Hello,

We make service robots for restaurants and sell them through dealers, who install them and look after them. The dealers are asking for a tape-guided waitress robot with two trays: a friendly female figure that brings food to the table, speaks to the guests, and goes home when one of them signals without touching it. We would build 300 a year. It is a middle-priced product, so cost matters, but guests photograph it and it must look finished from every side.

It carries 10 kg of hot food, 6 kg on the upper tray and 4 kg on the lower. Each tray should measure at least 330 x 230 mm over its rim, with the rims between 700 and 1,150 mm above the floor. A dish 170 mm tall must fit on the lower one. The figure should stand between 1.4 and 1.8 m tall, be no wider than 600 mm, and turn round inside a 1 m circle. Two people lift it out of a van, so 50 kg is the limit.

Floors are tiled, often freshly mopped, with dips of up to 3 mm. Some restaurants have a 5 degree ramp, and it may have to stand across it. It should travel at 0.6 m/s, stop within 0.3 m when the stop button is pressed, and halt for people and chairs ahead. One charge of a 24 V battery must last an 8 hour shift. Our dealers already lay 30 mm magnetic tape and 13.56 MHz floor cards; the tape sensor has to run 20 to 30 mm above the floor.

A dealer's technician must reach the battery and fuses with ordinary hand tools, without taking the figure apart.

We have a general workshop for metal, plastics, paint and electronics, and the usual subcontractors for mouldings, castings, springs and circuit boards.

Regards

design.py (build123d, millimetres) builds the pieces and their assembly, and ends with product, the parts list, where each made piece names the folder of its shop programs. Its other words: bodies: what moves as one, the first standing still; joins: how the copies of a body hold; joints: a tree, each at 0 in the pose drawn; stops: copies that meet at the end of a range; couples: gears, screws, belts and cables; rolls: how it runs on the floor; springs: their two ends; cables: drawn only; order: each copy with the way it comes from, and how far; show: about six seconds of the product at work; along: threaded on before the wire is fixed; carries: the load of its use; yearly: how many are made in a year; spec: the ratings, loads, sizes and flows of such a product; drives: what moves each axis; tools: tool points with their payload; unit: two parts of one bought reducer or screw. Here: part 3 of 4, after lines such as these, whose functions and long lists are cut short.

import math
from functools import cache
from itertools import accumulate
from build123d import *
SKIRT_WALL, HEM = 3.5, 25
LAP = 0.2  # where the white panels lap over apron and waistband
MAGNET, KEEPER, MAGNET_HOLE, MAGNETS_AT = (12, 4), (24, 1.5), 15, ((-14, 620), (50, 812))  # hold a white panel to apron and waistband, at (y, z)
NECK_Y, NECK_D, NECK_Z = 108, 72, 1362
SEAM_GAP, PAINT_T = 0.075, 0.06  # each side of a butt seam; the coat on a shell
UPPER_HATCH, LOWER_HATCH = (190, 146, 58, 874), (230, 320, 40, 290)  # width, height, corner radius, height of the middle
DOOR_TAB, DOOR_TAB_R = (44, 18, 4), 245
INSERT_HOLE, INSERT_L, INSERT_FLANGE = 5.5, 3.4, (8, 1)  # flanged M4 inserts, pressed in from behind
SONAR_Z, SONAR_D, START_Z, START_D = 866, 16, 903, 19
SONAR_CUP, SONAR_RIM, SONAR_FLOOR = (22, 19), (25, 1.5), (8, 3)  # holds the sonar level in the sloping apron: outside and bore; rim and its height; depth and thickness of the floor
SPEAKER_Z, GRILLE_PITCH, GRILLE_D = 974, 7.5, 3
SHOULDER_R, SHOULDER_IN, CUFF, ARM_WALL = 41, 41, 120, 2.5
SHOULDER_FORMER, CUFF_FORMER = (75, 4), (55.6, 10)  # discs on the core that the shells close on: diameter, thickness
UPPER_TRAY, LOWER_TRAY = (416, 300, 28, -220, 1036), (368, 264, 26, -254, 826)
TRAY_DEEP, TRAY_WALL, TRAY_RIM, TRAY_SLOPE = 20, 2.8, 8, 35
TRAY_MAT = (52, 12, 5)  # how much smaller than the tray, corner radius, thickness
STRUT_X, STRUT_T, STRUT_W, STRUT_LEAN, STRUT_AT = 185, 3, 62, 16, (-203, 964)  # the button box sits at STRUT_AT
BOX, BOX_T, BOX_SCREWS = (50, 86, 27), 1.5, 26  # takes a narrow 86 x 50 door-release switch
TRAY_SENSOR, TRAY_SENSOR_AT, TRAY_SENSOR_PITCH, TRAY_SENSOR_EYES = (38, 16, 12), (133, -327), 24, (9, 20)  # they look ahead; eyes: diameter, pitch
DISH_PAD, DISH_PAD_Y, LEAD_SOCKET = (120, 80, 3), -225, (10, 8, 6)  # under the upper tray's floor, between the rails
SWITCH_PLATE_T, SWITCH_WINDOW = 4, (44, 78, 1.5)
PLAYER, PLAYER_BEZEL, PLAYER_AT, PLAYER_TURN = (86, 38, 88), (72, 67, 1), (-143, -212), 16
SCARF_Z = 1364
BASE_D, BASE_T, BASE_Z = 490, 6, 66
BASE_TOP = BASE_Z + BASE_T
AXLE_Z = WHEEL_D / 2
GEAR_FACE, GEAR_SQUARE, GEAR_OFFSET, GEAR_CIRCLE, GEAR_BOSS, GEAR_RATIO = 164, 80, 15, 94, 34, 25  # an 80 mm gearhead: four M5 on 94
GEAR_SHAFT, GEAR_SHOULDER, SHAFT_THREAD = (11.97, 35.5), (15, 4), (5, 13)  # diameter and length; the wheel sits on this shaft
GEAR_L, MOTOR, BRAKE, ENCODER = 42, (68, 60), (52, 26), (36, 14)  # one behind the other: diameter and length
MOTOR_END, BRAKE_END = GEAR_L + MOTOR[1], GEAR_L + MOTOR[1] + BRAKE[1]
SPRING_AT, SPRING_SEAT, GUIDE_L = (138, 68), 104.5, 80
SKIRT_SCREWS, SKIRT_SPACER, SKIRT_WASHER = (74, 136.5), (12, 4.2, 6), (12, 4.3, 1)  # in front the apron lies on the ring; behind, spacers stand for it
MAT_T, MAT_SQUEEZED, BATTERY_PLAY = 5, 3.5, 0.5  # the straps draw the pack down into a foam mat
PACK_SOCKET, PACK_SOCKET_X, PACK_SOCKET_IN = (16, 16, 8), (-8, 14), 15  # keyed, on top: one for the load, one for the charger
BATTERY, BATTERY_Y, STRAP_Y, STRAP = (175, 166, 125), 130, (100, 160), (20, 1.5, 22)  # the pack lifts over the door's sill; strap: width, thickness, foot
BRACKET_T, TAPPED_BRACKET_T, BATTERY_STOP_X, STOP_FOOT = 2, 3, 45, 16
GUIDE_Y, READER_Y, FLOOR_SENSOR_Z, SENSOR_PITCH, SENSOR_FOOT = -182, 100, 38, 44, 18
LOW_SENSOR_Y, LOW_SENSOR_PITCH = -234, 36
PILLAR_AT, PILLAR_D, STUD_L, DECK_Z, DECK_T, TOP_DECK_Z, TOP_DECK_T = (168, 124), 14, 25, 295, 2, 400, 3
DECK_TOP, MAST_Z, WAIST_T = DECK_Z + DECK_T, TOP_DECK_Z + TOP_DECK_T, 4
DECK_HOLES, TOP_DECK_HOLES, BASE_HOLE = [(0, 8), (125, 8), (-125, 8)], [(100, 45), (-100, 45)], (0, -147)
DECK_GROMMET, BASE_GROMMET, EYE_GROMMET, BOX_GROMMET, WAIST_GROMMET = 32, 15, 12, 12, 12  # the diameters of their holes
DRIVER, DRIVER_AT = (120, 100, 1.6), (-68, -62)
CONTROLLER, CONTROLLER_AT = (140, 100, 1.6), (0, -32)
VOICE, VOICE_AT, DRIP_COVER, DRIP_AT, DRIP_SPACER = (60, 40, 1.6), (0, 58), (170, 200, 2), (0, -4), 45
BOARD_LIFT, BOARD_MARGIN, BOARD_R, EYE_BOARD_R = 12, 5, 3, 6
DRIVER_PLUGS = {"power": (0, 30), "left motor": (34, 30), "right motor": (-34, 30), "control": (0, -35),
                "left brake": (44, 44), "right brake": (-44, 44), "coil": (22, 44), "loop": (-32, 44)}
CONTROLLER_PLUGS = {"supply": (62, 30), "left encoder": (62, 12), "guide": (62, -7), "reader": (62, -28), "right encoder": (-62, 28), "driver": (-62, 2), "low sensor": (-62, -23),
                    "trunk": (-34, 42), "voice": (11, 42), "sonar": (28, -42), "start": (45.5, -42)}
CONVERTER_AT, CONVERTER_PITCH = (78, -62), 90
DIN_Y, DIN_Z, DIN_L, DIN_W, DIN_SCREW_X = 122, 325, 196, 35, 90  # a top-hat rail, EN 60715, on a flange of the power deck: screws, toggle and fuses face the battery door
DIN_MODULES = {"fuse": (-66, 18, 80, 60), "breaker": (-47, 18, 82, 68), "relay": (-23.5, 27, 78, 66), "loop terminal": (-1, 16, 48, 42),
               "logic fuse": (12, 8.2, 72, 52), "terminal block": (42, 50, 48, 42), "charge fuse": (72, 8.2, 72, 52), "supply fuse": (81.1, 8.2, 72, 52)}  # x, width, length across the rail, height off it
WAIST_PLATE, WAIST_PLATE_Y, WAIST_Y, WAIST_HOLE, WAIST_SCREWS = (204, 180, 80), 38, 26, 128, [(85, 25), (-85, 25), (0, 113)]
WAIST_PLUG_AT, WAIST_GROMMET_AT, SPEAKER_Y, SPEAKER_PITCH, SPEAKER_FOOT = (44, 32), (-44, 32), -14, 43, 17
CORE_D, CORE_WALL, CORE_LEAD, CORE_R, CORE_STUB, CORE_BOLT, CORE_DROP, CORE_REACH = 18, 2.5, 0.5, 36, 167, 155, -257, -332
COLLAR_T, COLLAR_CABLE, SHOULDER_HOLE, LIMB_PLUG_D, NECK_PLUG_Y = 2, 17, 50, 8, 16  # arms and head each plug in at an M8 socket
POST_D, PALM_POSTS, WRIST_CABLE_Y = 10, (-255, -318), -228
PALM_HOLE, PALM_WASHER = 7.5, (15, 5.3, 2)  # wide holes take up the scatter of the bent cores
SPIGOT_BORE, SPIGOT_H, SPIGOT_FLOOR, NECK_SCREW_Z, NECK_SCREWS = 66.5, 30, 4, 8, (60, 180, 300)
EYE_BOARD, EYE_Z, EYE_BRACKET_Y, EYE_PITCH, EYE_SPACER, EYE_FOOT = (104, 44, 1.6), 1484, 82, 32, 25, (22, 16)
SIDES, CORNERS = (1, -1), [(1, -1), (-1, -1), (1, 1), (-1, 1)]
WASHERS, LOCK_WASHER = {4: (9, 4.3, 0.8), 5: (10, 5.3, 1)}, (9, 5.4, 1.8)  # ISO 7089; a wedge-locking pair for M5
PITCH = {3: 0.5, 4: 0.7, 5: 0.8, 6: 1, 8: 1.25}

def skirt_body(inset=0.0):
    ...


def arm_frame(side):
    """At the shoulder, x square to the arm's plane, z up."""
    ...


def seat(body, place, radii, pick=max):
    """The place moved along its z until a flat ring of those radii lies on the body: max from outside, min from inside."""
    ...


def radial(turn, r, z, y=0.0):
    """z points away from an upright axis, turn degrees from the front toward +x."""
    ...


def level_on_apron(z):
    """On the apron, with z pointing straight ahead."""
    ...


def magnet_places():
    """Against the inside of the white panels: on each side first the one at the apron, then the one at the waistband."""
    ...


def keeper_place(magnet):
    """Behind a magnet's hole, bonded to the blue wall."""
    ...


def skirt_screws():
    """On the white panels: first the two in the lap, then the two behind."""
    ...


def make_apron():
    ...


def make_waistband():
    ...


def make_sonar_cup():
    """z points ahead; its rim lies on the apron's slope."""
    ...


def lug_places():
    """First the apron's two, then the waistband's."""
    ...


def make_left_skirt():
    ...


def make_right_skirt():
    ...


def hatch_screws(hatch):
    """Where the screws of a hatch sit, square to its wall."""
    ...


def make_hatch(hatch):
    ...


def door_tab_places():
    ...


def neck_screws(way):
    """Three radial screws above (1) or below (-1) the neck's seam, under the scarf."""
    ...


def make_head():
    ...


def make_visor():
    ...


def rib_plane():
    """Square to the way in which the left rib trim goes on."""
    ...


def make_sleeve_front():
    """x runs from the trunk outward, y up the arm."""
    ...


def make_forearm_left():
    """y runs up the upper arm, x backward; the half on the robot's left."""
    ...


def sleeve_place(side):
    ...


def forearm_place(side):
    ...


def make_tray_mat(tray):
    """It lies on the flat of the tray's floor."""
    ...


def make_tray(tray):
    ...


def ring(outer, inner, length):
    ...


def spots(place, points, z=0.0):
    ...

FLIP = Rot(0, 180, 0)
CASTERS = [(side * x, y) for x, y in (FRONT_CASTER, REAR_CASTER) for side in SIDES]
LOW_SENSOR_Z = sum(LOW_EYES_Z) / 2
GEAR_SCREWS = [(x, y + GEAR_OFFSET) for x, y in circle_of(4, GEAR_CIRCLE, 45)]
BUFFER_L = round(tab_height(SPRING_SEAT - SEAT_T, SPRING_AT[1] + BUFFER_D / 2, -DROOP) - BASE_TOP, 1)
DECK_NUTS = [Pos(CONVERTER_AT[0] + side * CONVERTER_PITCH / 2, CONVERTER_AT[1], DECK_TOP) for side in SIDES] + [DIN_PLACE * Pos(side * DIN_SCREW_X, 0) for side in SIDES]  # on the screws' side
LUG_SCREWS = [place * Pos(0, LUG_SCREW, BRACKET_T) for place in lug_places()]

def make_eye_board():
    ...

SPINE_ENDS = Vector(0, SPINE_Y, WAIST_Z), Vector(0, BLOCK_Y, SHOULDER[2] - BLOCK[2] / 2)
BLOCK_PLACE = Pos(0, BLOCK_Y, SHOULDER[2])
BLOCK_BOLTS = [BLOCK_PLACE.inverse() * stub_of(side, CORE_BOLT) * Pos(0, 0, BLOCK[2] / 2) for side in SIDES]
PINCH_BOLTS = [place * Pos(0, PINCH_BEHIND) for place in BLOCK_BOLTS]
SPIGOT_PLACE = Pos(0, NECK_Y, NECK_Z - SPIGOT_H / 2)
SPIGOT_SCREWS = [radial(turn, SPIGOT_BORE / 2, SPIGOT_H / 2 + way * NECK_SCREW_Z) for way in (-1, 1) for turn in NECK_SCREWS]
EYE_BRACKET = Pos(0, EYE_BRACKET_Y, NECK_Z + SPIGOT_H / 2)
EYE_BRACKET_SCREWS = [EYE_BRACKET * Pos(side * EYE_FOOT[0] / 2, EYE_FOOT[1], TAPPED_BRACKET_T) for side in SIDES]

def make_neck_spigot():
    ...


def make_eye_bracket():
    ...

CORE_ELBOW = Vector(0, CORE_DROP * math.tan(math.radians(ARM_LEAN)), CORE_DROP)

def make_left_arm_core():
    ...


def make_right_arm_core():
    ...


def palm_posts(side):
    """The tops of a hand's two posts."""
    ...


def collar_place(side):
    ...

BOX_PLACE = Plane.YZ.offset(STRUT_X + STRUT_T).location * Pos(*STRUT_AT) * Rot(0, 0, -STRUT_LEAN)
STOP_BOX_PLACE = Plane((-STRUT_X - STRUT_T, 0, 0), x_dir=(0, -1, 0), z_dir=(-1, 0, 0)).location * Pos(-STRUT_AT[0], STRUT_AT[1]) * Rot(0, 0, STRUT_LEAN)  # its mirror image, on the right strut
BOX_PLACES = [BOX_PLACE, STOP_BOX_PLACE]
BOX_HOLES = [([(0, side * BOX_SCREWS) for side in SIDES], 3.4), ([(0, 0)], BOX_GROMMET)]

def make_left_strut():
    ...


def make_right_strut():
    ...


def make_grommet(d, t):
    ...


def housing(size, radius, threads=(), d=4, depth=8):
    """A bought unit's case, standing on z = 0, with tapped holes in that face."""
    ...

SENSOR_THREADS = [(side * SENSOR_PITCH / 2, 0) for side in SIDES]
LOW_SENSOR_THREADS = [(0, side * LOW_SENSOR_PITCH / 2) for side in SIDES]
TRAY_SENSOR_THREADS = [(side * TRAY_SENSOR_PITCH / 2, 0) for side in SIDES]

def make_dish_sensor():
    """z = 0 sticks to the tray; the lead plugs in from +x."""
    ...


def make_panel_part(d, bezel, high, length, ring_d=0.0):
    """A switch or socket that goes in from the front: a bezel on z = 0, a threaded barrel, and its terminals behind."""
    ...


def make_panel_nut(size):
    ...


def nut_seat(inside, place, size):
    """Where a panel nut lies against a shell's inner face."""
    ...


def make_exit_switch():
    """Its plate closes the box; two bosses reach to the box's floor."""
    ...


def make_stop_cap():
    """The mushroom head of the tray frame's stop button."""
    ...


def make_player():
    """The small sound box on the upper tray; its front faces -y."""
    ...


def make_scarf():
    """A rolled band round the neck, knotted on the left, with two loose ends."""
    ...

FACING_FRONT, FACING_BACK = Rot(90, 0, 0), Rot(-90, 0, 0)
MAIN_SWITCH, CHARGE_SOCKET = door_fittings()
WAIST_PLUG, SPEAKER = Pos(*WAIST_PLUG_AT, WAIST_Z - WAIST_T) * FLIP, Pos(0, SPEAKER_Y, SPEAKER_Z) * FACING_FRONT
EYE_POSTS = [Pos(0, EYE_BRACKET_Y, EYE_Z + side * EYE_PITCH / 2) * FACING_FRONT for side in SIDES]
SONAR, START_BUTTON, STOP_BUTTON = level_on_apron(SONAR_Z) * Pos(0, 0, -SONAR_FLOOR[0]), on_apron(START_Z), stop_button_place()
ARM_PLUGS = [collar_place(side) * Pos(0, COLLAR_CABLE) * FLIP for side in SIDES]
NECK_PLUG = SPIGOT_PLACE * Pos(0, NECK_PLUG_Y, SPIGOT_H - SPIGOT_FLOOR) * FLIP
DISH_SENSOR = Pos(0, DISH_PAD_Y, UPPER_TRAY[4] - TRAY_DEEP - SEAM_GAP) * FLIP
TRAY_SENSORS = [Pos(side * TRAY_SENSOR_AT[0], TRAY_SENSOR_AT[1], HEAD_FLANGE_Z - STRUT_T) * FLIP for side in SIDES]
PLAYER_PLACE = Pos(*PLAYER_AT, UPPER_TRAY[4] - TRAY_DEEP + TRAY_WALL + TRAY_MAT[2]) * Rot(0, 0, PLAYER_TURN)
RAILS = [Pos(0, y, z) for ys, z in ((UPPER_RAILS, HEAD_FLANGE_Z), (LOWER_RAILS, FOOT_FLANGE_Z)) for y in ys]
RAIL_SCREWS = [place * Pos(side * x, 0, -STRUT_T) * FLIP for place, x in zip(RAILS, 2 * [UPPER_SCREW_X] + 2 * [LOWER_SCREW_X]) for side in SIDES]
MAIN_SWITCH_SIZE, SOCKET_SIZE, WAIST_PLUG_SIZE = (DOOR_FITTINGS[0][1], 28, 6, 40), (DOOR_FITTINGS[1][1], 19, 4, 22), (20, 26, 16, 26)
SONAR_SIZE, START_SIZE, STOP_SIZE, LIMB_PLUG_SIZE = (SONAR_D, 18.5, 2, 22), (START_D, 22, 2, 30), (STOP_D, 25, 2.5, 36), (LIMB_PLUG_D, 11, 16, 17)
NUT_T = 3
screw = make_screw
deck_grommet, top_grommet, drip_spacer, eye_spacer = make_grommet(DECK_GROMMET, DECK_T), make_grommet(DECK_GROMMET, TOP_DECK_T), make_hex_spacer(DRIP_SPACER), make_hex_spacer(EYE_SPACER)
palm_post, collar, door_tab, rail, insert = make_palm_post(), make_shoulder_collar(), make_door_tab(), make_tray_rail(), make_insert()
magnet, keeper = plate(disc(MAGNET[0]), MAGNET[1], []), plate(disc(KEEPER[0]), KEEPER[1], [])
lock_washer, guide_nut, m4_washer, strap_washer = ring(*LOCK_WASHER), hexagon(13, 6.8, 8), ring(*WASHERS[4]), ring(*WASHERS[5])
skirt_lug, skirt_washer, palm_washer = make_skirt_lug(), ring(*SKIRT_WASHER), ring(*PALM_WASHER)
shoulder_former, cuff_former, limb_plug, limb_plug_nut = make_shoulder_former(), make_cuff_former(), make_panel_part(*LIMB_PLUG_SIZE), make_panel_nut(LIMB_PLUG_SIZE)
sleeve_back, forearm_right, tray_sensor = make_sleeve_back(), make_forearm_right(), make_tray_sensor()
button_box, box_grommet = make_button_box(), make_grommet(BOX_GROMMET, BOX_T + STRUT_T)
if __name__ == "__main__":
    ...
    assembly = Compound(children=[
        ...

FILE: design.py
        make_apron(),  # Apron-1
        level_on_apron(SONAR_Z) * make_sonar_cup(),  # Sonar cup-1
        SONAR * make_panel_part(*SONAR_SIZE, 13),  # Sonar-1
        SONAR * Pos(0, 0, -SONAR_FLOOR[1] - NUT_T) * make_panel_nut(SONAR_SIZE),  # Sonar nut-1
        START_BUTTON * make_panel_part(*START_SIZE, 15),  # Start button-1
        nut_seat(skirt_body(SKIRT_WALL), START_BUTTON, START_SIZE) * make_panel_nut(START_SIZE),  # Start button nut-1
        make_waistband(),  # Waistband-1
        *[place * skirt_lug for place in lug_places()],  # Skirt lug
        *[place * m4_washer for place in LUG_SCREWS],  # Lug washer
        *[place * Pos(0, 0, WASHERS[4][2]) * screw("ISO7380 M4x6") for place in LUG_SCREWS],  # Lug screw
        *[seat(skirt_body(SKIRT_WALL), place, (INSERT_FLANGE[0] / 2,), min) * insert for place in hatch_screws(UPPER_HATCH)],  # Hatch insert
        make_left_skirt(),  # Left skirt-1
        make_right_skirt(),  # Right skirt-1
        *[place * Pos(0, 0, -MAGNET[1]) * magnet for place in magnet_places()],  # Panel magnet
        *[keeper_place(place) * keeper for place in magnet_places()],  # Magnet keeper
        *[place * skirt_washer for place in skirt_screws()],  # Skirt washer
        *[place * Pos(0, 0, SKIRT_WASHER[2]) * screw("ISO7380 M4x16") for place in skirt_screws()],  # Skirt screw
        make_hatch(UPPER_HATCH),  # Service hatch-1
        make_hatch(LOWER_HATCH),  # Battery door-1
        MAIN_SWITCH * make_panel_part(*MAIN_SWITCH_SIZE, 14),  # Main switch-1
        nut_seat(skirt_body(-LAP), MAIN_SWITCH, MAIN_SWITCH_SIZE) * make_panel_nut(MAIN_SWITCH_SIZE),  # Main switch nut-1
        CHARGE_SOCKET * make_panel_part(*SOCKET_SIZE, 11),  # Charge socket-1
        nut_seat(skirt_body(-LAP), CHARGE_SOCKET, SOCKET_SIZE) * make_panel_nut(SOCKET_SIZE),  # Charge socket nut-1
        *[place * door_tab for place in door_tab_places()],  # Door tab
        *[place * Pos(0, 0, -DOOR_TAB[2] - 0.03) * insert for place in door_tab_places()],  # Door insert
        *[place * Pos(0, 0, PAINT_T) * screw("ISO7380 M4x8") for place in hatch_screws(UPPER_HATCH) + hatch_screws(LOWER_HATCH)],  # Hatch screw
        arm_frame(1) * make_left_arm_core(),  # Left arm core-1
        arm_frame(-1) * make_right_arm_core(),  # Right arm core-1
        *[place * palm_post for side in SIDES for place in palm_posts(side)],  # Palm post
        *[collar_place(side) * collar for side in SIDES],  # Shoulder collar
        *[collar_place(side) * Pos(0, 0, COLLAR_T) * Rot(0, 0, 90) * shoulder_former for side in SIDES],  # Shoulder former
        *[sleeve_place(side) * Pos(0, CUFF_FORMER[1] / 2 - CUFF) * FACING_FRONT * cuff_former for side in SIDES],  # Cuff former
        *[place * limb_plug for place in ARM_PLUGS],  # Arm connector
        *[place * Pos(0, 0, -COLLAR_T - NUT_T) * limb_plug_nut for place in ARM_PLUGS],  # Arm connector nut
        *[forearm_place(side) * make_forearm_left() for side in SIDES],  # Forearm left half
        *[forearm_place(side) * forearm_right for side in SIDES],  # Forearm right half
        *[sleeve_place(side) * make_sleeve_front() for side in SIDES],  # Sleeve half A
        *[sleeve_place(side) * sleeve_back for side in SIDES],  # Sleeve half B
        *[BLOCK_PLACE * place * screw("ISO4762 M6x30") for place in BLOCK_BOLTS],  # Shoulder bolt
        *[BLOCK_PLACE * place * screw("ISO4762 M8x30") for place in PINCH_BOLTS],  # Pinch bolt
        SPIGOT_PLACE * make_neck_spigot(),  # Neck spigot-1
        NECK_PLUG * limb_plug,  # Neck connector-1
        NECK_PLUG * Pos(0, 0, -SPIGOT_FLOOR - NUT_T) * limb_plug_nut,  # Neck connector nut-1
        EYE_BRACKET * make_eye_bracket(),  # Eye bracket-1
        Pos(0, EYE_BRACKET_Y, EYE_Z) * FACING_BACK * make_grommet(EYE_GROMMET, TAPPED_BRACKET_T),  # Eye grommet-1
        *[place * screw("ISO7380 M3x8") for place in EYE_BRACKET_SCREWS],  # Eye bracket screw
        *[place * eye_spacer for place in EYE_POSTS],  # Eye spacer
        Pos(0, EYE_BRACKET_Y - EYE_SPACER, EYE_Z) * FACING_FRONT * make_eye_board(),  # Eye board-1
        *[place * Pos(0, 0, EYE_SPACER + EYE_BOARD[2]) * screw("ISO7045 M3x6") for place in EYE_POSTS],  # Eye board screw
        make_head(),  # Head-1
        make_visor(),  # Visor-1
        *[place * screw("ISO7380 M3x8") for place in neck_screws(-1) + neck_screws(1)],  # Neck screw

        Pos(0, NECK_Y, SCARF_Z) * make_scarf(),  # Scarf-1
        make_left_strut(),  # Left strut-1
        make_right_strut(),  # Right strut-1
        *[place * Pos(0, 0, STRUT_T) * palm_washer for side in SIDES for place in palm_posts(side)],  # Palm washer
        *[place * Pos(0, 0, STRUT_T + PALM_WASHER[2]) * screw("ISO7380 M5x12") for side in SIDES for place in palm_posts(side)],  # Palm screw
        *[place * rail for place in RAILS],  # Tray rail
        *[place * m4_washer for place in RAIL_SCREWS],  # Rail washer
        *[place * Pos(0, 0, WASHERS[4][2]) * screw("ISO7380 M4x8") for place in RAIL_SCREWS],  # Rail screw
        *[place * tray_sensor for place in TRAY_SENSORS],  # Tray sensor
        *[at * FLIP * screw("ISO7380 M3x8") for place in TRAY_SENSORS for at in spots(place, TRAY_SENSOR_THREADS, -STRUT_T)],  # Tray sensor screw
        *[place * button_box for place in BOX_PLACES],  # Button box
        *[place * Pos(0, 0, BOX_T) * FLIP * box_grommet for place in BOX_PLACES],  # Box grommet
        BOX_PLACE * Pos(0, 0, BOX[2]) * make_exit_switch(),  # Wave switch-1
        BOX_PLACE * Pos(0, 0, BOX[2] + SWITCH_PLATE_T) * housing(SWITCH_WINDOW, 4),  # Wave switch window-1
        STOP_BOX_PLACE * Pos(0, 0, BOX[2]) * make_exit_switch(),  # Tray stop-1
        STOP_BOX_PLACE * Pos(0, 0, BOX[2] + SWITCH_PLATE_T) * make_stop_cap(),  # Tray stop cap-1
        *[at * FLIP * screw("ISO7380 M3x10") for place in BOX_PLACES for at in spots(place, BOX_HOLES[0][0], -STRUT_T)],  # Button box screw
        Pos(0, UPPER_TRAY[3], UPPER_TRAY[4] - TRAY_DEEP) * make_tray(UPPER_TRAY),  # Upper tray-1
        DISH_SENSOR * make_dish_sensor(),  # Dish sensor-1
        Pos(0, LOWER_TRAY[3], LOWER_TRAY[4] - TRAY_DEEP) * make_tray(LOWER_TRAY),  # Lower tray-1
        Pos(0, UPPER_TRAY[3], UPPER_TRAY[4] - TRAY_DEEP + TRAY_WALL) * make_tray_mat(UPPER_TRAY),  # Upper mat-1
        Pos(0, LOWER_TRAY[3], LOWER_TRAY[4] - TRAY_DEEP + TRAY_WALL) * make_tray_mat(LOWER_TRAY),  # Lower mat-1
        PLAYER_PLACE * make_player(),  # Player-1
        PLAYER_PLACE * Pos(0, -PLAYER[1] / 2, PLAYER[2] / 2) * FACING_FRONT * ring(*PLAYER_BEZEL),  # Player bezel-1
    ])


# ---------------------------------------------------------------- the product
BLUE, GLOSS_WHITE, GREY = "#12329e paint", "white paint", "dark grey paint"
ALU_SHEET, ALU, STEEL, TUBE_STEEL, SHEET_STEEL, STAINLESS = "aluminium 5052-H32", "aluminium 6061-T6", "mild steel S235", "structural steel S355", "steel DC01", "stainless steel 304"
MADE = {
    (ALU_SHEET, "aluminium"): ["Sensor bracket", "Obstacle bracket", "Battery stop", "Speaker bracket", "Eye bracket", "Skirt lug", "Tray rail", "Power deck"],
    (ALU, "aluminium"): ["Pivot block", "Lower pillar", "Upper pillar", "Neck spigot"],
    (STEEL, GREY): ["Base plate", "Swing arm", "Pivot bar", "Skirt ring", "Ring bracket", "Logic deck", "Front post", "Rear post", "Waist plate", "Spine", "Shoulder block"],
    (STEEL, "zinc steel"): ["Spring seat", "Battery strap", "Palm post"],
    (TUBE_STEEL, "zinc steel"): ["Left arm core", "Right arm core"],
    (STEEL, GLOSS_WHITE): ["Left strut", "Right strut"],
    (ALU_SHEET, GLOSS_WHITE): ["Button box"],
    ("spring steel", "zinc steel"): ["Wheel spring"],
    ("acetal (POM)", "white plastic"): ["Spring cap"],
    ("foam", "black foam"): ["Battery mat"],
    ("acrylic", "clear"): ["Drip cover"],
    ("acrylic", "black plastic"): ["Visor"],
    ("FR4", "green plastic"): ["Driver board", "Controller board"],
    ("FR4", "black plastic"): ["Eye board"],
    ("ABS", BLUE): ["Apron", "Waistband", "Sleeve half A", "Sleeve half B", "Shoulder collar"],
    ("PA12", BLUE): ["Left rib trim", "Right rib trim"],
    ("PA12", "black plastic"): ["Sonar cup"],
    ("ABS", GLOSS_WHITE): ["Left skirt", "Right skirt", "Service hatch", "Battery door", "Forearm left half", "Forearm right half"],
    ("ABS", "white plastic"): ["Upper tray", "Lower tray", "Door tab", "Shoulder former", "Cuff former"],
    ("PA6", GLOSS_WHITE): ["Trunk", "Head"],
}
# Screws in metal are set with medium threadlocker; those that touch plastic stay dry.
STANDARD = {
    "ISO7380 M3x6": ["Speaker screw"], "ISO7380 M3x8": ["Obstacle sensor screw", "Eye bracket screw", "Neck screw", "Tray sensor screw"], "ISO7380 M3x10": ["Button box screw"],
    "ISO7380 M4x6": ["Lug screw"], "ISO7380 M4x8": ["Rail screw", "Floor sensor screw", "Bracket screw", "Deck screw", "Speaker bracket screw", "Trunk screw", "Hatch screw"], "ISO7380 M4x16": ["Skirt screw"],
    "ISO7380 M5x8": ["Strap screw", "Caster screw", "Battery stop screw"], "ISO7380 M5x12": ["Palm screw"], "ISO7380 M5x16": ["Gearhead screw"], "ISO7380 M6x10": ["Ring screw"],
    "ISO4762 M5x12": ["Wheel screw", "Seat screw"], "ISO4762 M5x16": ["Pivot screw"], "ISO4762 M6x16": ["Pillar screw", "Mast screw"], "ISO4762 M6x30": ["Shoulder bolt"], "ISO4762 M8x30": ["Pinch bolt"],
    "ISO7045 M3x6": ["Driver board screw", "Logic board screw", "Drip cover screw", "Eye board screw"],
    "ISO7089 M4": ["Rail washer", "Lug washer"], "ISO7089 M5": ["Strap washer"], "ISO4032 M8": ["Guide nut"], "MAGNET 12x4": ["Panel magnet"],
    "ISO4026 M6x25": ["Pillar stud"], "CLINCH M4": ["Deck nut"], "STANDOFF M3x12": ["Driver standoff", "Logic standoff"],
}
GEARMOTOR = "DC motor 24 V 60 W 3000 rpm with 80 mm spur gearbox 25:1 (ball bearings, 400 N radial), spring-applied brake 0.1 N m and Hall encoder"
CASTER, DRIVE_WHEEL = "swivel plate caster 50 mm, polyurethane, 40 kg", "drive wheel 127 x 32, polyurethane on aluminium, keyed bore 12, 100 kg"
WAVE_SWITCH, PLAYER_NAME, LIMB_PLUG = "no-touch infrared door-release switch 86 x 50, 5 V", "portable voice amplifier", "circular connector 8 mm, 6 poles, socket with its plug"
TRAY_STOP = "latching stop button with a red mushroom head on an 86 x 50 plate, normally closed, 24 V 3 A"


def thread(d, start, end, at=(0, 0), male=False, pitch=None):
    return {"male": male, "d": d, "pitch": pitch or PITCH[d], "from": [*at, start], "to": [*at, end]}


def bought(name, finish, material, grams, threads=()):
    return {"bought": name, "finish": finish, "material": material, "grams": grams, **({"threads": list(threads)} if threads else {})}


def panel_part(label, name, size, finish, material, grams):
    """A switch or socket with its own nut."""
    return {label: bought(name, finish, material, grams, [thread(size[0], 0, 8 - size[3], male=True, pitch=1)]),
            label + " nut": bought(f"panel nut M{size[0]} x 1", "nickel", "brass C360", round(size[0] / 6, 1), [thread(size[0], NUT_T, 0, pitch=1)])}


def hex_spacer(length):
    return bought(f"hex spacer M3 x {length}, male and female", "brass", "brass C360", round(length / 4.5), [thread(3, 0, -6, male=True), thread(3, length, length - 8)])


BOUGHT = {
    "Caster plate": bought(CASTER, "zinc steel", STEEL, 70), "Caster fork": bought(CASTER, "zinc steel", STEEL, 75), "Caster wheel": bought(CASTER, "grey plastic", "PA6", 45),
    "Gearhead": bought(GEARMOTOR, "aluminium", "aluminium A380", 750, [thread(5, 0, -14, at) for at in GEAR_SCREWS]),
    "Gearhead shaft": bought(GEARMOTOR, "steel", "steel C45", 90, [thread(SHAFT_THREAD[0], GEAR_SHAFT[1], GEAR_SHAFT[1] - SHAFT_THREAD[1])]),
    "Motor": bought(GEARMOTOR, "black paint", STEEL, 1000), "Motor rotor": bought(GEARMOTOR, "copper", STEEL, 380), "Encoder": bought(GEARMOTOR, "black plastic", "ABS", 30),
    "Brake": bought(GEARMOTOR, "zinc steel", STEEL, 250), "Wheel hub": bought(DRIVE_WHEEL, "aluminium", "aluminium A380", 335), "Tyre": bought(DRIVE_WHEEL, "black rubber", "TPU", 140),
    "Pivot bush": bought("flanged sintered bronze bush 10 x 14 x 12, oiled", "bronze", "sintered bronze", 9),
    "Wheel washer": bought("large washer 5.3 x 20 x 1.5", "zinc steel", STEEL, 3),
    "Skirt washer": bought("large washer ISO 7093 4.3 x 12 x 1", "zinc steel", STEEL, 0.8), "Palm washer": bought("heavy washer DIN 7349 5.3 x 15 x 2", "zinc steel", STEEL, 2.4),
    "Wheel lock washer": bought("wedge-locking washer pair M5", "zinc steel", "steel C45", 0.5), "Magnet keeper": bought("steel strike disc 24 x 1.5", "zinc steel", STEEL, 5),
    "Buffer": bought(f"rubber buffer tube 24 x 10.5, cut to {BUFFER_L:g}", "black rubber", "rubber", 14),
    "Guide bolt": bought(f"shoulder screw ISO 7379 10 x {GUIDE_L}, M8", "blackened steel", "alloy steel 42CrMo4", 64, [thread(8, 0, -13, male=True)]),
    "Battery": bought("lithium iron phosphate battery 24 V 20 Ah, with protection board and thermistor", "#2a62b8 plastic", "ABS", 5200),
    "Guide sensor": bought("magnetic guide sensor 12 V, analogue output and tape signal 0 to 5 V", "black plastic", ALU, 120, [thread(4, 0, 8, at) for at in SENSOR_THREADS]),
    "Card reader": bought("floor card reader 13.56 MHz, 12 V, TTL serial output", "black plastic", "ABS", 110, [thread(4, 0, 8, at) for at in SENSOR_THREADS]),
    "Obstacle sensor": bought("infrared obstacle sensor, 5 V", "black plastic", "ABS", 25, [thread(3, 0, 8, at) for at in LOW_SENSOR_THREADS]),
    "Tray sensor": bought("ultrasonic obstacle sensor 40 kHz 5 V, with a beam of 60 degrees, switching at 0.6 m", "black plastic", "ABS", 10, [thread(3, 0, 8, at) for at in TRAY_SENSOR_THREADS]),
    "Dish sensor": bought("self-adhesive capacitive sensor pad 120 x 80, 5 V, range 15 mm", "white plastic", "ABS", 30),
    **{f"{name} mat": bought(f"self-adhesive silicone foam mat {tray[0] - TRAY_MAT[0]} x {tray[1] - TRAY_MAT[0]} x {TRAY_MAT[2]}, closed cells", "black foam", "foam", grams)
       for name, tray, grams in (("Upper", UPPER_TRAY, 90), ("Lower", LOWER_TRAY, 67))},
    "Converter": bought("DC-DC converter 24 V to 12 V 5 A", "aluminium", "aluminium A380", 260),
    "DIN rail": bought(f"top-hat rail EN 60715 35 x 7.5, {DIN_L} long", "zinc steel", SHEET_STEEL, 68), "Loop terminal": bought("rail terminal block, 4 ways, 10 A", "grey plastic", "PA6", 22),
    "Fuse": bought("rail fuse holder 10 x 38 with fuse 20 A", "white plastic", "PA6", 60), "Breaker": bought("DC circuit breaker 16 A", "white plastic", "PA6", 110),
    "Relay": bought("rail power relay, coil 24 V with diode, contacts 25 A", "grey plastic", "PA6", 110), "Terminal block": bought("rail terminal block, 8 ways, 32 A", "grey plastic", "PA6", 70),
    "Logic fuse": bought("rail fuse terminal with a through pole, blade fuse 3 A", "black plastic", "PA6", 25),
    "Charge fuse": bought("rail fuse terminal with a through pole, blade fuse 7.5 A", "black plastic", "PA6", 25),
    "Supply fuse": bought("rail fuse terminal with a through pole, blade fuse 2 A", "black plastic", "PA6", 25),
    "Voice module": bought("voice module 12 V with 10 W amplifier", "green plastic", "FR4", 20),
    "Speaker": bought("loudspeaker 50 mm, 4 ohm 5 W", "black plastic", STEEL, 60),
    "Wave switch": bought(WAVE_SWITCH, "stainless steel", "ABS", 60, [thread(3, BOX_T - BOX[2], BOX_T - BOX[2] + 10, at) for at in BOX_HOLES[0][0]]), "Wave switch window": bought(WAVE_SWITCH, "black plastic", "PC", 4),
    "Tray stop": bought(TRAY_STOP, "stainless steel", "ABS", 60, [thread(3, BOX_T - BOX[2], BOX_T - BOX[2] + 10, at) for at in BOX_HOLES[0][0]]), "Tray stop cap": bought(TRAY_STOP, "#b01c1c plastic", "ABS", 10),
    **panel_part("Sonar", "ultrasonic sensor 300 kHz 5 V, 16 mm, with a beam of 8 degrees", SONAR_SIZE, "black plastic", "ABS", 15),
    **panel_part("Main switch", "key switch 22 mm, 24 V 20 A", MAIN_SWITCH_SIZE, "black plastic", "PA6", 45),
    **panel_part("Charge socket", "charging socket 16 mm, 2 poles 8 A, with a break contact", SOCKET_SIZE, "nickel", "zinc", 18),
    **panel_part("Waist connector", "circular connector 20 mm, 19 poles, socket with its plug", WAIST_PLUG_SIZE, "nickel", "zinc", 45),
    **panel_part("Arm connector", LIMB_PLUG, LIMB_PLUG_SIZE, "nickel", "zinc", 10), **panel_part("Neck connector", LIMB_PLUG, LIMB_PLUG_SIZE, "nickel", "zinc", 10),
    **panel_part("Stop button", "latching stop button 22 mm, normally closed, 24 V 3 A", STOP_SIZE, "stainless steel", STAINLESS, 40),
    **panel_part("Start button", "push button 19 mm with a blue ring light, 5 V", START_SIZE, "stainless steel", STAINLESS, 25),
    **{f"{name} grommet": bought(f"rubber grommet for a {d} hole in {t} mm", "black rubber", "rubber", d / 8) for name, d, t in (
        ("Deck", DECK_GROMMET, DECK_T), ("Mast", DECK_GROMMET, TOP_DECK_T), ("Base", BASE_GROMMET, BASE_T), ("Eye", EYE_GROMMET, TAPPED_BRACKET_T), ("Box", BOX_GROMMET, BOX_T + STRUT_T),
        ("Waist", WAIST_GROMMET, WAIST_T))},
    **{f"{name} insert": bought("flanged knurled insert M4 for plastics", "brass", "brass C360", 0.7, [thread(4, -INSERT_FLANGE[1], INSERT_L)]) for name in ("Trunk", "Hatch", "Door")},
    "Drip cover spacer": hex_spacer(DRIP_SPACER), "Eye spacer": hex_spacer(EYE_SPACER),
    "Skirt spacer": bought("nylon spacer 12 x 4.2 x 6", "white plastic", "PA6", 0.7),
    "Scarf": bought("neck scarf, a rolled band of polyester", "#4a1428 fabric", "fabric", 15),
    "Player": {**bought(PLAYER_NAME, "black plastic", "ABS", 210), "prop": True}, "Player bezel": {**bought(PLAYER_NAME, "white plastic", "ABS", 1), "prop": True},
}


def some(name, *numbers):
    return [f"{name}-{n}" for n in numbers]


def each(name, count, lot=1):
    """The copies of one lot, where they come in lots of this count."""
    return some(name, *range((lot - 1) * count + 1, lot * count + 1))


def ones(number, *names):
    return [f"{name}-{number}" for name in names]


def xyz(point):
    return [round(v, 3) + 0.0 for v in Vector(point)]


def put(copies, way=None, travel=0):
    return {"put": [copies] if isinstance(copies, str) else copies, **({"from": xyz(way), "travel": travel} if way else {})}


def put_along(copy, *moves):
    return {"put": [copy], "path": [xyz(move) for move in moves]}


def screwed(name, places, travel, first=1):
    """One step for each screw, along its own axis."""
    return [put(f"{name}-{n}", out_of(place), travel) for n, place in enumerate(places, first)]


def out_of(place):
    return Plane(place).z_dir


def group(name, way, travel, *steps):
    """Built on the bench, then fitted as one."""
    return [{"group": name, "steps": list(steps)}, put("@" + name, way, travel)]


UP, DOWN, FRONT, BACK, LEFT, RIGHT = Vector(0, 0, 1), Vector(0, 0, -1), Vector(0, -1, 0), Vector(0, 1, 0), Vector(1, 0, 0), Vector(-1, 0, 0)
HANDS = [(1, "left", 1), (2, "right", -1)]  # number of its copies, name, side
CASTER_NUMBERS, RAIL_MODULES = range(1, len(CASTERS) + 1), [kind.capitalize() for kind in DIN_MODULES]


def pivot_steps(n, way):
    return group(f"pivot {n}", way, 40, put(f"Pivot block-{n}"), put(f"Pivot bush-{n}", -way, 20))


def drive_steps(n, hand, side):
    """One side's cradle: built on the bench, lifted into the base, and screwed on by its two blocks."""
    out = LEFT * side
    return group(
        f"{hand} cradle", DOWN, 140, put(f"Pivot bar-{n}"), put(f"Swing arm-{n}", out, 40),
        {"put": ones(n, "Gearhead", "Gearhead shaft", "Motor", "Motor rotor", "Brake", "Encoder"), "path": [xyz(-out * (GEAR_SHAFT[1] + 2)), xyz(UP * 120)]}, put(each("Gearhead screw", 4, n), out, 30),
        put(ones(n, "Wheel hub", "Tyre"), out, 60), put(f"Wheel washer-{n}", out, 20), put(f"Wheel lock washer-{n}", out, 20), put(f"Wheel screw-{n}", out, 30),
        *pivot_steps(2 * n - 1, out), *pivot_steps(2 * n, -out)) + [put(each("Pivot screw", 4, n), UP, 30)]


def spring_steps(n, hand, side):
    return [put(f"Buffer-{n}", UP, 80), put(f"Spring seat-{n}", UP, 60), put(each("Seat screw", 2, n), LEFT * side, 50),
            put(f"Wheel spring-{n}", UP, 60), put(f"Spring cap-{n}", UP, 50), put(f"Guide bolt-{n}", UP, 125), put(f"Guide nut-{n}", DOWN, 70)]


def arm_steps(n, hand, side):
    """The leads are laid along the core before the shells close on its formers."""
    out, square = Plane(arm_frame(side)).x_dir * side, out_of(sleeve_place(side))
    return group(f"{hand} arm", out, 150,
                 put(f"{hand.title()} arm core-1"), put(each("Palm post", 2, n), UP, 40), put(f"Cuff former-{n}", -out, 45),
                 *group(f"{hand} collar", -out, 140, put(f"Shoulder collar-{n}"), put(f"Arm connector-{n}", -out, 30), put(f"Arm connector nut-{n}", out, 30), put(f"Shoulder former-{n}", out, 30)),
                 put(f"Forearm left half-{n}", out * side, 60), put(f"Forearm right half-{n}", -out * side, 60), put(f"Sleeve half A-{n}", square, 60), put(f"Sleeve half B-{n}", -square, 60))


def lug_steps(lot):
    """Two lugs, each laid square on its wall."""
    return [put(f"Skirt lug-{n}", Plane(lug_places()[n - 1]).y_dir, 20) for n in (2 * lot - 1, 2 * lot)]


def from_inside(name, *numbers):
    """Magnets or their keepers, each laid square on its wall."""
    return [put(f"{name}-{n}", -out_of(magnet_places()[n - 1]), 15) for n in numbers]


def panel_steps(label, place, behind=30):
    return [put(f"{label}-1", out_of(place), 50), put(f"{label} nut-1", -out_of(place), behind)]


SPINE_WAY = (SPINE_ENDS[1] - SPINE_ENDS[0]).normalized()
ORDER = [
    put("Base plate-1"), put("Base grommet-1", UP, 15),
    *[put(ones(n, "Caster plate", "Caster fork", "Caster wheel"), DOWN, 30) for n in CASTER_NUMBERS], put(each("Caster screw", 16), DOWN, 80),
    *group("guide", DOWN, 40, put("Sensor bracket-1"), put("Guide sensor-1", FRONT, 20), put(each("Floor sensor screw", 2), BACK, 30)),
    *group("reader", DOWN, 40, put("Sensor bracket-2"), put("Card reader-1", BACK, 20), put(each("Floor sensor screw", 2, 2), FRONT, 30)),
    put(each("Bracket screw", 4), DOWN, 50),
    put(each("Lower pillar", 4), UP, 120), put(each("Pillar screw", 4), DOWN, 70),
    *drive_steps(*HANDS[0]), *drive_steps(*HANDS[1]), *spring_steps(*HANDS[0]), *spring_steps(*HANDS[1]),
    *group("skirt ring", UP, 240, put("Skirt ring-1"), put(each("Ring bracket", 4), DOWN, 30),
           *[put(f"Skirt spacer-{n}", out_of(radial(side * SKIRT_SCREWS[1], 0, 0)), 10) for n, _, side in HANDS]),
    put(each("Ring screw", 4), UP, 50),
    put("Obstacle bracket-1", UP, 60), put(some("Bracket screw", 5, 6), UP, 20), put("Obstacle sensor-1", FRONT, 20), put(each("Obstacle sensor screw", 2), BACK, 20),
    put(each("Battery stop", 3), UP, 20), put(each("Battery stop screw", 3), UP, 40), put("Battery mat-1", UP, 60), put("Battery-1", UP, 120),
    put(each("Battery strap", 2), UP, 180), put(each("Strap washer", 4), UP, 180), put(each("Strap screw", 4), UP, 180),
    put(each("Pillar stud", 4), UP, 20),
    *group("power deck", UP, 30,
           put("Power deck-1"), put(each("Deck nut", 2), DOWN, 10), put(each("Deck nut", 2, 2), FRONT, 10), put(each("Driver standoff", 4), DOWN, 20), put(each("Deck grommet", 3), UP, 15),
           put("Converter-1", UP, 20), put("DIN rail-1", BACK, 20), *screwed("Deck screw", DECK_NUTS, 40),
           *[put(f"{name}-1", BACK, 30) for name in RAIL_MODULES],
           put("Driver board-1", UP, 20), put(each("Driver board screw", 4), UP, 20)),
    put(each("Upper pillar", 4), UP, 80),
    *group("mast", UP, 30,
           put("Logic deck-1"), put(each("Front post", 2) + each("Rear post", 2), UP, 20), put("Waist plate-1", UP, 20), put("Spine-1", UP, 20), put("Shoulder block-1", UP, 20),
           put(each("Logic standoff", 12), DOWN, 20), put(each("Mast grommet", 2), UP, 15)),
    put(each("Mast screw", 4), UP, 30),
    put("Controller board-1", FRONT, 200), put("Voice module-1", BACK, 120), put(each("Logic board screw", 8), UP, 20),
    put(each("Drip cover spacer", 4), UP, 20), put("Drip cover-1", FRONT, 230), put(each("Drip cover screw", 4), UP, 20),
    *panel_steps("Waist connector", WAIST_PLUG), put("Waist grommet-1", UP, 15),
    put("Speaker bracket-1", FRONT, 70), put(each("Speaker bracket screw", 2), UP, 90), put("Speaker-1", FRONT, 40), put(each("Speaker screw", 4), FRONT, 20),
    *group("trunk", SPINE_WAY, 360,
           put("Trunk-1"), *[put_along(f"Trunk insert-{n}", UP * 8, (-x, WAIST_Y - y, 0), DOWN * 30) for n, (x, y) in enumerate(WAIST_SCREWS, 1)],
           *panel_steps("Stop button", STOP_BUTTON, 40),
           put("Left rib trim-1", rib_plane().z_dir, 40), put("Right rib trim-1", Vector(-rib_plane().z_dir.X, rib_plane().z_dir.Y), 40)),
    put(each("Trunk screw", 3), DOWN, 25),
    *group("apron", FRONT, 320,
           put("Apron-1"), put("Sonar cup-1", FRONT, 30), *panel_steps("Sonar", SONAR), *panel_steps("Start button", START_BUTTON, 35), *from_inside("Magnet keeper", 1, 3), *lug_steps(1)),
    put(each("Lug washer", 2), DOWN, 25), put(each("Lug screw", 2), DOWN, 25),
    *group("waistband", BACK, 200, put("Waistband-1"), *screwed("Hatch insert", [place * FLIP for place in hatch_screws(UPPER_HATCH)], 10), *from_inside("Magnet keeper", 2, 4), *lug_steps(2)),
    *[put_along(f"{name}-{n + 2}", DOWN * 180, LEFT * side * 250) for name in ("Lug washer", "Lug screw") for n, _, side in HANDS],
    *[step for n, hand, side in HANDS for step in group(f"{hand} skirt", (LEFT * side).rotate(Axis.Y, -15 * side), 300,
                                                           put(f"{hand.title()} skirt-1"), put(each("Door tab", 2, n), FRONT, 30), *from_inside("Panel magnet", 2 * n - 1, 2 * n),
                                                           *screwed("Door insert", [place * FLIP for place in door_tab_places()[2 * n - 2:2 * n]], 10, 2 * n - 1))],
    *[step for name in ("Skirt washer", "Skirt screw") for step in screwed(name, skirt_screws(), 25)],
    *group("battery door", BACK, 90, put("Battery door-1"), *panel_steps("Main switch", MAIN_SWITCH, 45), *panel_steps("Charge socket", CHARGE_SOCKET)),
    put("Service hatch-1", BACK, 60), *screwed("Hatch screw", hatch_screws(UPPER_HATCH) + hatch_screws(LOWER_HATCH), 20),
    *arm_steps(*HANDS[0]), *arm_steps(*HANDS[1]), put(each("Shoulder bolt", 2), UP, 150), put(each("Pinch bolt", 2), UP, 150),
    *group("neck", UP, 30, put("Neck spigot-1"), *panel_steps("Neck connector", NECK_PLUG), put("Eye bracket-1", UP, 20), put(each("Eye bracket screw", 2), UP, 20), put("Eye grommet-1", BACK, 10)),
    put("Head-1", UP, 170), *screwed("Neck screw", SPIGOT_SCREWS, 20),
    put(each("Eye spacer", 2), FRONT, 80), put("Eye board-1", FRONT, 60), put(each("Eye board screw", 2), FRONT, 60), put("Visor-1", FRONT, 60),
    {"put": ["Scarf-1"], "in_place": "tied"},
    *group("tray frame", FRONT, 260,
           put("Left strut-1"), put(each("Tray rail", 2), UP, 20), put(each("Tray rail", 2, 2), RIGHT, 60), put("Right strut-1", RIGHT, 80), put(each("Rail washer", 8), DOWN, 15), put(each("Rail screw", 8), DOWN, 15),
           put(each("Tray sensor", 2), FRONT, 30), put(each("Tray sensor screw", 4), UP, 15),
           put("Button box-1", LEFT, 20), put(ones(1, "Wave switch", "Wave switch window"), LEFT, 40), put(each("Button box screw", 2), RIGHT, 20), put("Box grommet-1", RIGHT, 15),
           put("Button box-2", RIGHT, 20), put(ones(1, "Tray stop", "Tray stop cap"), RIGHT, 40), put(each("Button box screw", 2, 2), LEFT, 20), put("Box grommet-2", LEFT, 15)),
    put(each("Palm washer", 4), UP, 20), put(each("Palm screw", 4), UP, 20), *group("lower tray", FRONT, 300, put("Lower tray-1"), put("Lower mat-1", UP, 20)),
    *group("upper tray", UP, 30, put("Upper tray-1"), put("Upper mat-1", UP, 20), put("Dish sensor-1", DOWN, 20)), put(ones(1, "Player", "Player bezel"), UP, 30),
]

# The visor is bonded with silicone, which a blade cuts to reach the eye board. A tray stays bonded to its rails and comes off with them.
# The tray stop comes with its red head fixed to the button's stem; their join stands for that.
JOINS = [
    *[join for n, hand, _ in HANDS for join in (
        [*ones(n, "Swing arm", "Pivot bar"), "weld"], *([*pair, "press"] for pair in zip(each("Pivot bush", 2, n), each("Pivot block", 2, n))),
        [f"Buffer-{n}", "Base plate-1", "glue"], [f"Skirt spacer-{n}", "Skirt ring-1", "glue"],
        *([f"{post}-{n}", deck, "weld"] for post in ("Front post", "Rear post") for deck in ones(1, "Logic deck", "Waist plate")),
        [f"{hand.title()} rib trim-1", "Trunk-1", "glue"], *([copy, f"{hand.title()} skirt-1", "glue"] for copy in each("Panel magnet", 2, n)),
        *([strike, blue, "glue"] for strike, blue in zip(each("Magnet keeper", 2, n), ones(1, "Apron", "Waistband"))),
        *([tab, f"{hand.title()} skirt-1", "glue"] for tab in each("Door tab", 2, n)),
        *([post, f"{hand.title()} arm core-1", "weld"] for post in each("Palm post", 2, n)), [f"Shoulder collar-{n}", f"{hand.title()} arm core-1", "glue"],
        [f"{hand.title()} arm core-1", "Shoulder block-1", "clamp"], [f"Cuff former-{n}", f"{hand.title()} arm core-1", "glue"], [*ones(n, "Shoulder former", "Shoulder collar"), "glue"],
        *([f"Forearm {half} half-{n}", other, "glue"] for half in ("left", "right") for other in [*each("Palm post", 2, n), f"Cuff former-{n}"]), [*ones(n, "Forearm left half", "Forearm right half"), "glue"],
        *([f"Sleeve half {half}-{n}", other, "glue"] for half in "AB" for other in ones(n, "Shoulder collar", "Shoulder former", "Cuff former", "Forearm left half", "Forearm right half")),
        [*ones(n, "Sleeve half A", "Sleeve half B"), "glue"])],
    *[[bracket, "Skirt ring-1", "weld"] for bracket in each("Ring bracket", 4)], ["Spine-1", "Waist plate-1", "weld"], ["Shoulder block-1", "Spine-1", "weld"],
    *[[insert, "Power deck-1", "press"] for insert in each("Deck nut", 4) + each("Driver standoff", 4)], *[[insert, "Logic deck-1", "press"] for insert in each("Logic standoff", 12)],
    *[[module, "DIN rail-1", "snap"] for module in ones(1, *RAIL_MODULES)], ["Battery mat-1", "Base plate-1", "glue"],
    *[[insert, "Trunk-1", "press"] for insert in each("Trunk insert", 3)], *[[insert, "Waistband-1", "press"] for insert in each("Hatch insert", 2)],
    *[[insert, tab, "press"] for insert, tab in zip(each("Door insert", 4), each("Door tab", 4))],
    *[[lug, blue, "glue"] for lot, blue in enumerate(ones(1, "Apron", "Waistband"), 1) for lug in each("Skirt lug", 2, lot)], ["Sonar cup-1", "Apron-1", "glue"], ["Dish sensor-1", "Upper tray-1", "glue"],
    *[[*ones(n, "Panel magnet", "Magnet keeper"), "magnet"] for n in range(1, 5)], ["Visor-1", "Head-1", "glue"], ["Scarf-1", "Head-1", "tie"],
    *[["Upper tray-1", rail, "glue"] for rail in each("Tray rail", 2)], *[["Lower tray-1", rail, "glue"] for rail in each("Tray rail", 2, 2)], ["Upper mat-1", "Upper tray-1", "glue"], ["Lower mat-1", "Lower tray-1", "glue"], ["Tray stop cap-1", "Tray stop-1", "glue"], ["Player-1", "Upper mat-1", "rests"],
]


def cable(d, colour, *corners, start="frame"):
    """Straight runs and round bends. The first end may lie on a moving body."""
    points = [Vector(corner) for corner in corners]
    ways = [(b - a).normalized() for a, b in zip(points, points[1:])]
    stations = [(points[0], ways[0])]
    for corner, u, v in zip(points[1:], ways, ways[1:]):
        lead = d * max(3.6 * math.tan(math.radians(u.get_angle(v)) / 2), 1.5)
        stations += [(corner - u * lead, u), (corner + v * lead, v)]
    stations.append((points[-1], ways[-1]))
    return {"d": d, "finish": f"{colour} rubber", "through": [[start if k < 2 else "frame", xyz(at), xyz(way)] for k, (at, way) in enumerate(stations)]}


def plug(board, name, rise, aside=0):
    """Down into a plug of the driver or the controller."""
    plugs, at, z = (DRIVER_PLUGS, DRIVER_AT, DECK_Z) if board == "driver" else (CONTROLLER_PLUGS, CONTROLLER_AT, TOP_DECK_Z)
    end = Vector(*plugs[name], z + BOARD_LIFT + DRIVER[2]) + Vector(at) + LEFT * aside
    return end + UP * rise, end


def terminal(kind, way, run, aside=0, out=25):
    """Into the top or the bottom of a module, so far out from the rail's seat."""
    x, _, length, _ = DIN_MODULES[kind]
    end = Vector(x + aside, DIN_Y + out, DIN_Z) + way * length / 2
    return end + way * run, end


def from_drive(side, unit, end, rise_to):
    """Up out of a motor, brake or encoder whose end lies so far behind the gearhead's face."""
    x = side * (GEAR_FACE - end + unit[1] / 2)
    return (x, 0, MOTOR_Z + unit[0] / 2), (x, 0, rise_to)


def from_pack(socket, aside):
    """Up out of a socket of the battery."""
    start = Vector(PACK_SOCKET_X[socket] + aside, BATTERY_Y - BATTERY[1] / 2 + PACK_SOCKET_IN, BASE_TOP + MAT_SQUEEZED + BATTERY[2] + PACK_SOCKET[2])
    return start, start + UP * 26


def lugs(place, size, run, aside=0):
    """Into the back of a switch or socket."""
    return [(place * Pos(aside, 0, -size[3] - back)).position for back in (run, 0)]


def lane(hole, x, y, *heights):
    """Upright through a grommet, so far off its middle."""
    return [(hole[0] + x, hole[1] + y, z) for z in heights]


def in_arm(side, *points):
    return [(arm_frame(side) * Pos(side * x, y, z)).position for x, y, z in points]


def to_shoulder(side):
    """Through the chest to an arm's plug, with a bight that lets the plug out of the shoulder."""
    return in_arm(side, (-140, -40, -60), (-140, -40, 30), (-95, -40, 30), (-85, 0, COLLAR_CABLE), (-SHOULDER_IN - COLLAR_T - LIMB_PLUG_SIZE[2], 0, COLLAR_CABLE))


def down_the_arm(side, aside):
    """From the collar's socket round the outside of the core, through the cuff former's slot, and out under the wrist."""
    x = 14 + aside
    return in_arm(side, (LIMB_PLUG_SIZE[3] - SHOULDER_IN - COLLAR_T, 0, COLLAR_CABLE + aside), (x, 0, COLLAR_CABLE + aside), (x, -14, -55), (x, CORE_ELBOW.Y + 9, CORE_DROP + 24),
                  (x, CORE_ELBOW.Y - 24, CORE_DROP), (x, WRIST_CABLE_Y + 45, CORE_DROP), (10 + aside, WRIST_CABLE_Y + 20, CORE_DROP - 9), (aside, WRIST_CABLE_Y + 4, CORE_DROP - 12), (aside, WRIST_CABLE_Y - 10, CORE_DROP - 34))


def to_tray_sensor(side):
    x, y, z = side * TRAY_SENSOR_AT[0], TRAY_SENSOR_AT[1], TRAY_SENSORS[0].position.Z - TRAY_SENSOR[2] / 2
    return [(x + side * 6, y + 100, z - 52), (x, y + 50, z - 46), (x, y + 21, z), (x, y + (TRAY_SENSOR[1] + LEAD_SOCKET[1]) / 2, z)]


def to_dish_sensor():
    end = (DISH_SENSOR * Pos((DISH_PAD[0] - LEAD_SOCKET[0]) / 2, 0, DISH_PAD[2] + LEAD_SOCKET[2] / 2)).position
    return [end + Vector(-50, 25, -56), end + RIGHT * 20, end]


MIDDLE, LEFT_LOW, RIGHT_LOW = DECK_HOLES
LEFT_HIGH, RIGHT_HIGH = TOP_DECK_HOLES
MOTOR_Z, PLUG_TOP, PLUG_FOOT = AXLE_Z + GEAR_OFFSET, WAIST_PLUG.position.Z + WAIST_PLUG_SIZE[3], WAIST_PLUG.position.Z - WAIST_PLUG_SIZE[2]
VOICE_TOP, CONVERTER_BACK, LOOP_Z = TOP_DECK_Z + BOARD_LIFT + VOICE[2] + 8, CONVERTER_AT[1] + 37, 215

# Supply rails
#   24 V battery, 20 A: pack, fuse 20 A, main switch, terminal block; 4 mm2 wires. The leads to the door hang in loops, so that it can be laid aside.
#     The terminal block's four ways toward +x are bridged for plus, the other four for minus.
#   24 V drives, 14 A peak: terminal block, breaker 16 A, relay, driver board.
#   24 V logic: terminal block, fuse 3 A, then the converter and the stop loop.
#   24 V stop loop, 0.7 A: loop terminal, both stop buttons, the charging socket's break contact, driver board. It feeds the relay's coil and both brakes, and gates the bridges' enable:
#     when it opens, the relay drops, the bridges turn off and the brakes close, each without the others or the processor.
#     It also charges the driver's capacitors through 100 ohm. The controller closes the relay only once they are full, and reports a stuck relay if they stay so with the loop open.
#   Charging, 5 A: socket, fuse 7.5 A, the pack's own charging port.
#   12 V, 1.5 A, fused with 2 A on the rail, between converter and controller: voice module; floor sensors and eyes behind resettable fuses of 0.5 A; 5 V (1 A) and 3.3 V (radio).
# Loads and inputs
#   Each wheel motor, 3.5 A rated and 7 A peak: one H-bridge of the driver board, 2 x 1.5 mm2. The controller reads its current, and stops when the robot pushes against something.
#   Each brake, 0.2 A, and the relay's coil: a plug each on the driver board, switched together. With the start button held they open and the bridges stay off, so that it can be pushed.
#   Both encoders, guide sensor, card reader, obstacle sensor, sonar, start button, driver signals, voice module: a plug each on the controller.
#     Plugs of different voltage have different numbers of ways, and the start button's has a number of its own.
#     The sonar looks level over the lower tray and tells whether dishes stand there; the tray sensors watch the way ahead over the robot's whole width.
#   Through the waist connector, whose plug hangs under the plate behind the service hatch: speaker (voice module) and three leads up the spine (controller). The right arm's also takes the stop loop to the tray stop and back.
#     These plug into the neck (eye board), the left arm (tray sensor, wave switch) and the right arm (tray sensor, dish sensor, tray stop) as each goes on; the sensors and the switches unplug too.
CABLES = [
    cable(3.5, "red", *from_pack(0, -3), *lane(MIDDLE, -6, 4, 250, 388), *terminal("fuse", UP, 23)),
    cable(3.5, "black", *from_pack(0, 3), *terminal("terminal block", DOWN, 36, -21, 12)),
    cable(5, "black", *from_pack(1, 0), *lane(MIDDLE, 7, 3, 250, 388), *terminal("charge fuse", UP, 27)),
    cable(5, "black", *terminal("charge fuse", DOWN, 64)[::-1], (36, 206, LOOP_Z + 10), *lugs(CHARGE_SOCKET, SOCKET_SIZE, 26, -2.5)),
    cable(3, "grey", *terminal("loop terminal", DOWN, 70)[::-1], (24, 212, LOOP_Z + 16), *lugs(CHARGE_SOCKET, SOCKET_SIZE, 20, 2.5)),
    cable(3.5, "red", *terminal("fuse", DOWN, 70)[::-1], (-32, 204, LOOP_Z), *lugs(MAIN_SWITCH, MAIN_SWITCH_SIZE, 16, 3)),
    cable(3.5, "red", *terminal("terminal block", DOWN, 86, 15)[::-1], (-18, 204, LOOP_Z), *lugs(MAIN_SWITCH, MAIN_SWITCH_SIZE, 16, -3)),
    cable(3.5, "red", *terminal("terminal block", UP, 36, 15, 28)[::-1], *terminal("breaker", UP, 19, 0, 44)),
    cable(3.5, "red", *terminal("breaker", DOWN, 14, 0, 40)[::-1], *terminal("relay", DOWN, 16, 7, 40)),
    cable(3.5, "red", *terminal("relay", UP, 16, 7, 14)[::-1], *plug("driver", "power", 44, -3)),
    cable(3.5, "black", *terminal("terminal block", UP, 15, -15, 10)[::-1], *plug("driver", "power", 52, 3)),
    cable(4, "black", *terminal("terminal block", DOWN, 28)[::-1], *terminal("logic fuse", DOWN, 16)),
    cable(4, "black", *terminal("logic fuse", UP, 26, 0, 12)[::-1], (57, 8, 320), (57, CONVERTER_BACK, 318)),
    cable(2.5, "grey", *terminal("logic fuse", UP, 11, 0, 34)[::-1], *terminal("loop terminal", UP, 23, -6, 28)),
    cable(2.5, "grey", *terminal("loop terminal", UP, 18, 0, 8)[::-1], (-40, 60, 340), *plug("driver", "loop", 22)),
    cable(2.5, "grey", *terminal("relay", UP, 15, -7, 14)[::-1], (-28, 40, 340), *plug("driver", "coil", 20)),
    cable(4, "black", (92, CONVERTER_BACK, 312), (92, 20, 312), (104, 128, 312), (104, 128, 261), *terminal("supply fuse", DOWN, 28, 0, 35)),
    cable(4, "black", *terminal("supply fuse", UP, 16, 0, 12)[::-1], *lane(LEFT_HIGH, -5, -5, 377, 436), *plug("controller", "supply", 22)),

    cable(5, "black", *from_drive(1, MOTOR, MOTOR_END, 160), (44, -30, 195), *lane(MIDDLE, 3, -7, 235, 342), *plug("driver", "left motor", 33), start="left cradle"),
    cable(5, "black", *from_drive(-1, MOTOR, MOTOR_END, 150), (-100, -30, 185), *lane(RIGHT_LOW, 4, -5, 230, 342), *plug("driver", "right motor", 33), start="right cradle"),
    cable(3, "black", *from_drive(1, BRAKE, BRAKE_END, 135), (20, -30, 175), *lane(MIDDLE, -5, -5, 230, 330), *plug("driver", "left brake", 21), start="left cradle"),
    cable(3, "black", *from_drive(-1, BRAKE, BRAKE_END, 135), (-60, 10, 195), *lane(RIGHT_LOW, 9, 5, 240, 326), *plug("driver", "right brake", 17), start="right cradle"),
    cable(3, "grey", *from_drive(1, ENCODER, BRAKE_END + ENCODER[1], 130), (60, 28, 160), *lane(LEFT_LOW, -4, 5, 220, 330), *lane(LEFT_HIGH, 0, -7, 370, 442), *plug("controller", "left encoder", 28), start="left cradle"),
    cable(3, "grey", *from_drive(-1, ENCODER, BRAKE_END + ENCODER[1], 130), (-60, 28, 160), *lane(RIGHT_LOW, 3, 6, 220, 330), *lane(RIGHT_HIGH, 7, -2, 370, 434), *plug("controller", "right encoder", 20), start="right cradle"),
    cable(4, "grey", *plug("driver", "control", 50)[::-1], *lane(RIGHT_HIGH, 1, -7, 368, 440), *plug("controller", "driver", 26)),
    cable(4, "grey", (0, GUIDE_Y, FLOOR_SENSOR_Z), *lane(BASE_HOLE, 0, -2, FLOOR_SENSOR_Z, 150), *lane(LEFT_LOW, 2, -5, 230, 330), *lane(LEFT_HIGH, 5, -5, 370, 438), (100, 0, 438), *plug("controller", "guide", 24)),
    cable(3, "grey", (0, READER_Y, FLOOR_SENSOR_Z), (0, READER_Y - 20, FLOOR_SENSOR_Z), (0, READER_Y - 50, BASE_Z - 4), *lane(BASE_HOLE, 0, 2.5, BASE_Z - 12, 140), (90, -70, 170),
          *lane(LEFT_LOW, 5, 3, 215, 330), *lane(LEFT_HIGH, 8, 2, 370, 430), (120, 20, 430), *plug("controller", "reader", 16)),
    cable(3, "grey", (0, LOW_SENSOR_Y, LOW_SENSOR_Z), (0, LOW_SENSOR_Y + 40, LOW_SENSOR_Z), (-110, -60, 190), *lane(RIGHT_LOW, -6, 0, 240, 330), *lane(RIGHT_HIGH, -6, -4, 370, 430), (-100, 0, 430), *plug("controller", "low sensor", 16)),
    cable(3, "grey", *lugs(SONAR, SONAR_SIZE, 18)[::-1], (28, -60, 800), (28, -122, 480), (28, -122, 434), *plug("controller", "sonar", 20)),
    cable(3, "grey", *lugs(START_BUTTON, START_SIZE, 18)[::-1], (33, -56, 800), (46, -122, 480), (46, -122, 434), *plug("controller", "start", 20)),
    cable(3, "grey", (10, VOICE_AT[1] - 6, VOICE_TOP), (10, VOICE_AT[1] - 6, 440), *plug("controller", "voice", 26)),
    cable(5, "black", *plug("controller", "trunk", 30)[::-1], (-34, 122, 444), (-34, 122, 500), (36, 34, 780), *lane(WAIST_PLUG_AT, -2, 2, 850, PLUG_FOOT)),
    cable(3, "grey", (-10, VOICE_AT[1] + 6, VOICE_TOP), (-10, VOICE_AT[1] + 6, 440), (-10, 120, 440), (-10, 120, 495), (44, 34, 780), *lane(WAIST_PLUG_AT, 4, 2, 850, PLUG_FOOT)),
    cable(3, "grey", *terminal("loop terminal", UP, 150, 3, 19)[::-1], (-20, 138, 530), *lane(WAIST_GROMMET_AT, 0, 0, 820, 990), (-24, 110, 1150), (0, 130, 1220), *lugs(STOP_BUTTON, STOP_SIZE, 15)),
    cable(2.5, "grey", *terminal("loop terminal", UP, 150, 6.5, 19)[::-1], (46, 44, 780), *lane(WAIST_PLUG_AT, 1, 6, 850, PLUG_FOOT)),
    cable(3, "grey", *lane(WAIST_PLUG_AT, -3, -4, PLUG_TOP, SPEAKER_Z), (8, 24, SPEAKER_Z), (8, SPEAKER_Y + 24, SPEAKER_Z)),
    cable(4, "grey", *lane(WAIST_PLUG_AT, 1, 5, PLUG_TOP, 975), (24, 62, 1030), (22, 72, 1180), (0, 62, 1225), (0, 62, 1285), *[(NECK_PLUG * Pos(0, 0, LIMB_PLUG_SIZE[2] + run)).position for run in (60, 0)]),
    cable(3, "grey", *lugs(NECK_PLUG, LIMB_PLUG_SIZE, EYE_Z - NECK_PLUG.position.Z - LIMB_PLUG_SIZE[3])[::-1], (0, EYE_BRACKET_Y - EYE_SPACER, EYE_Z)),
    cable(4, "black", *lane(WAIST_PLUG_AT, 4, -2, PLUG_TOP, 1000), *to_shoulder(1)),
    cable(4, "black", *lane(WAIST_PLUG_AT, -3, 1, PLUG_TOP, 1000), (0, 30, 1050), *to_shoulder(-1)),
    cable(2.5, "black", *down_the_arm(1, -1.5), *to_tray_sensor(1)),
    cable(2.5, "black", *down_the_arm(1, 1.5), *[(BOX_PLACE * Pos(0, 0, z)).position for z in (-26, BOX[2] - 16)]),
    cable(2.5, "black", *down_the_arm(-1, 0.5), *to_tray_sensor(-1)),
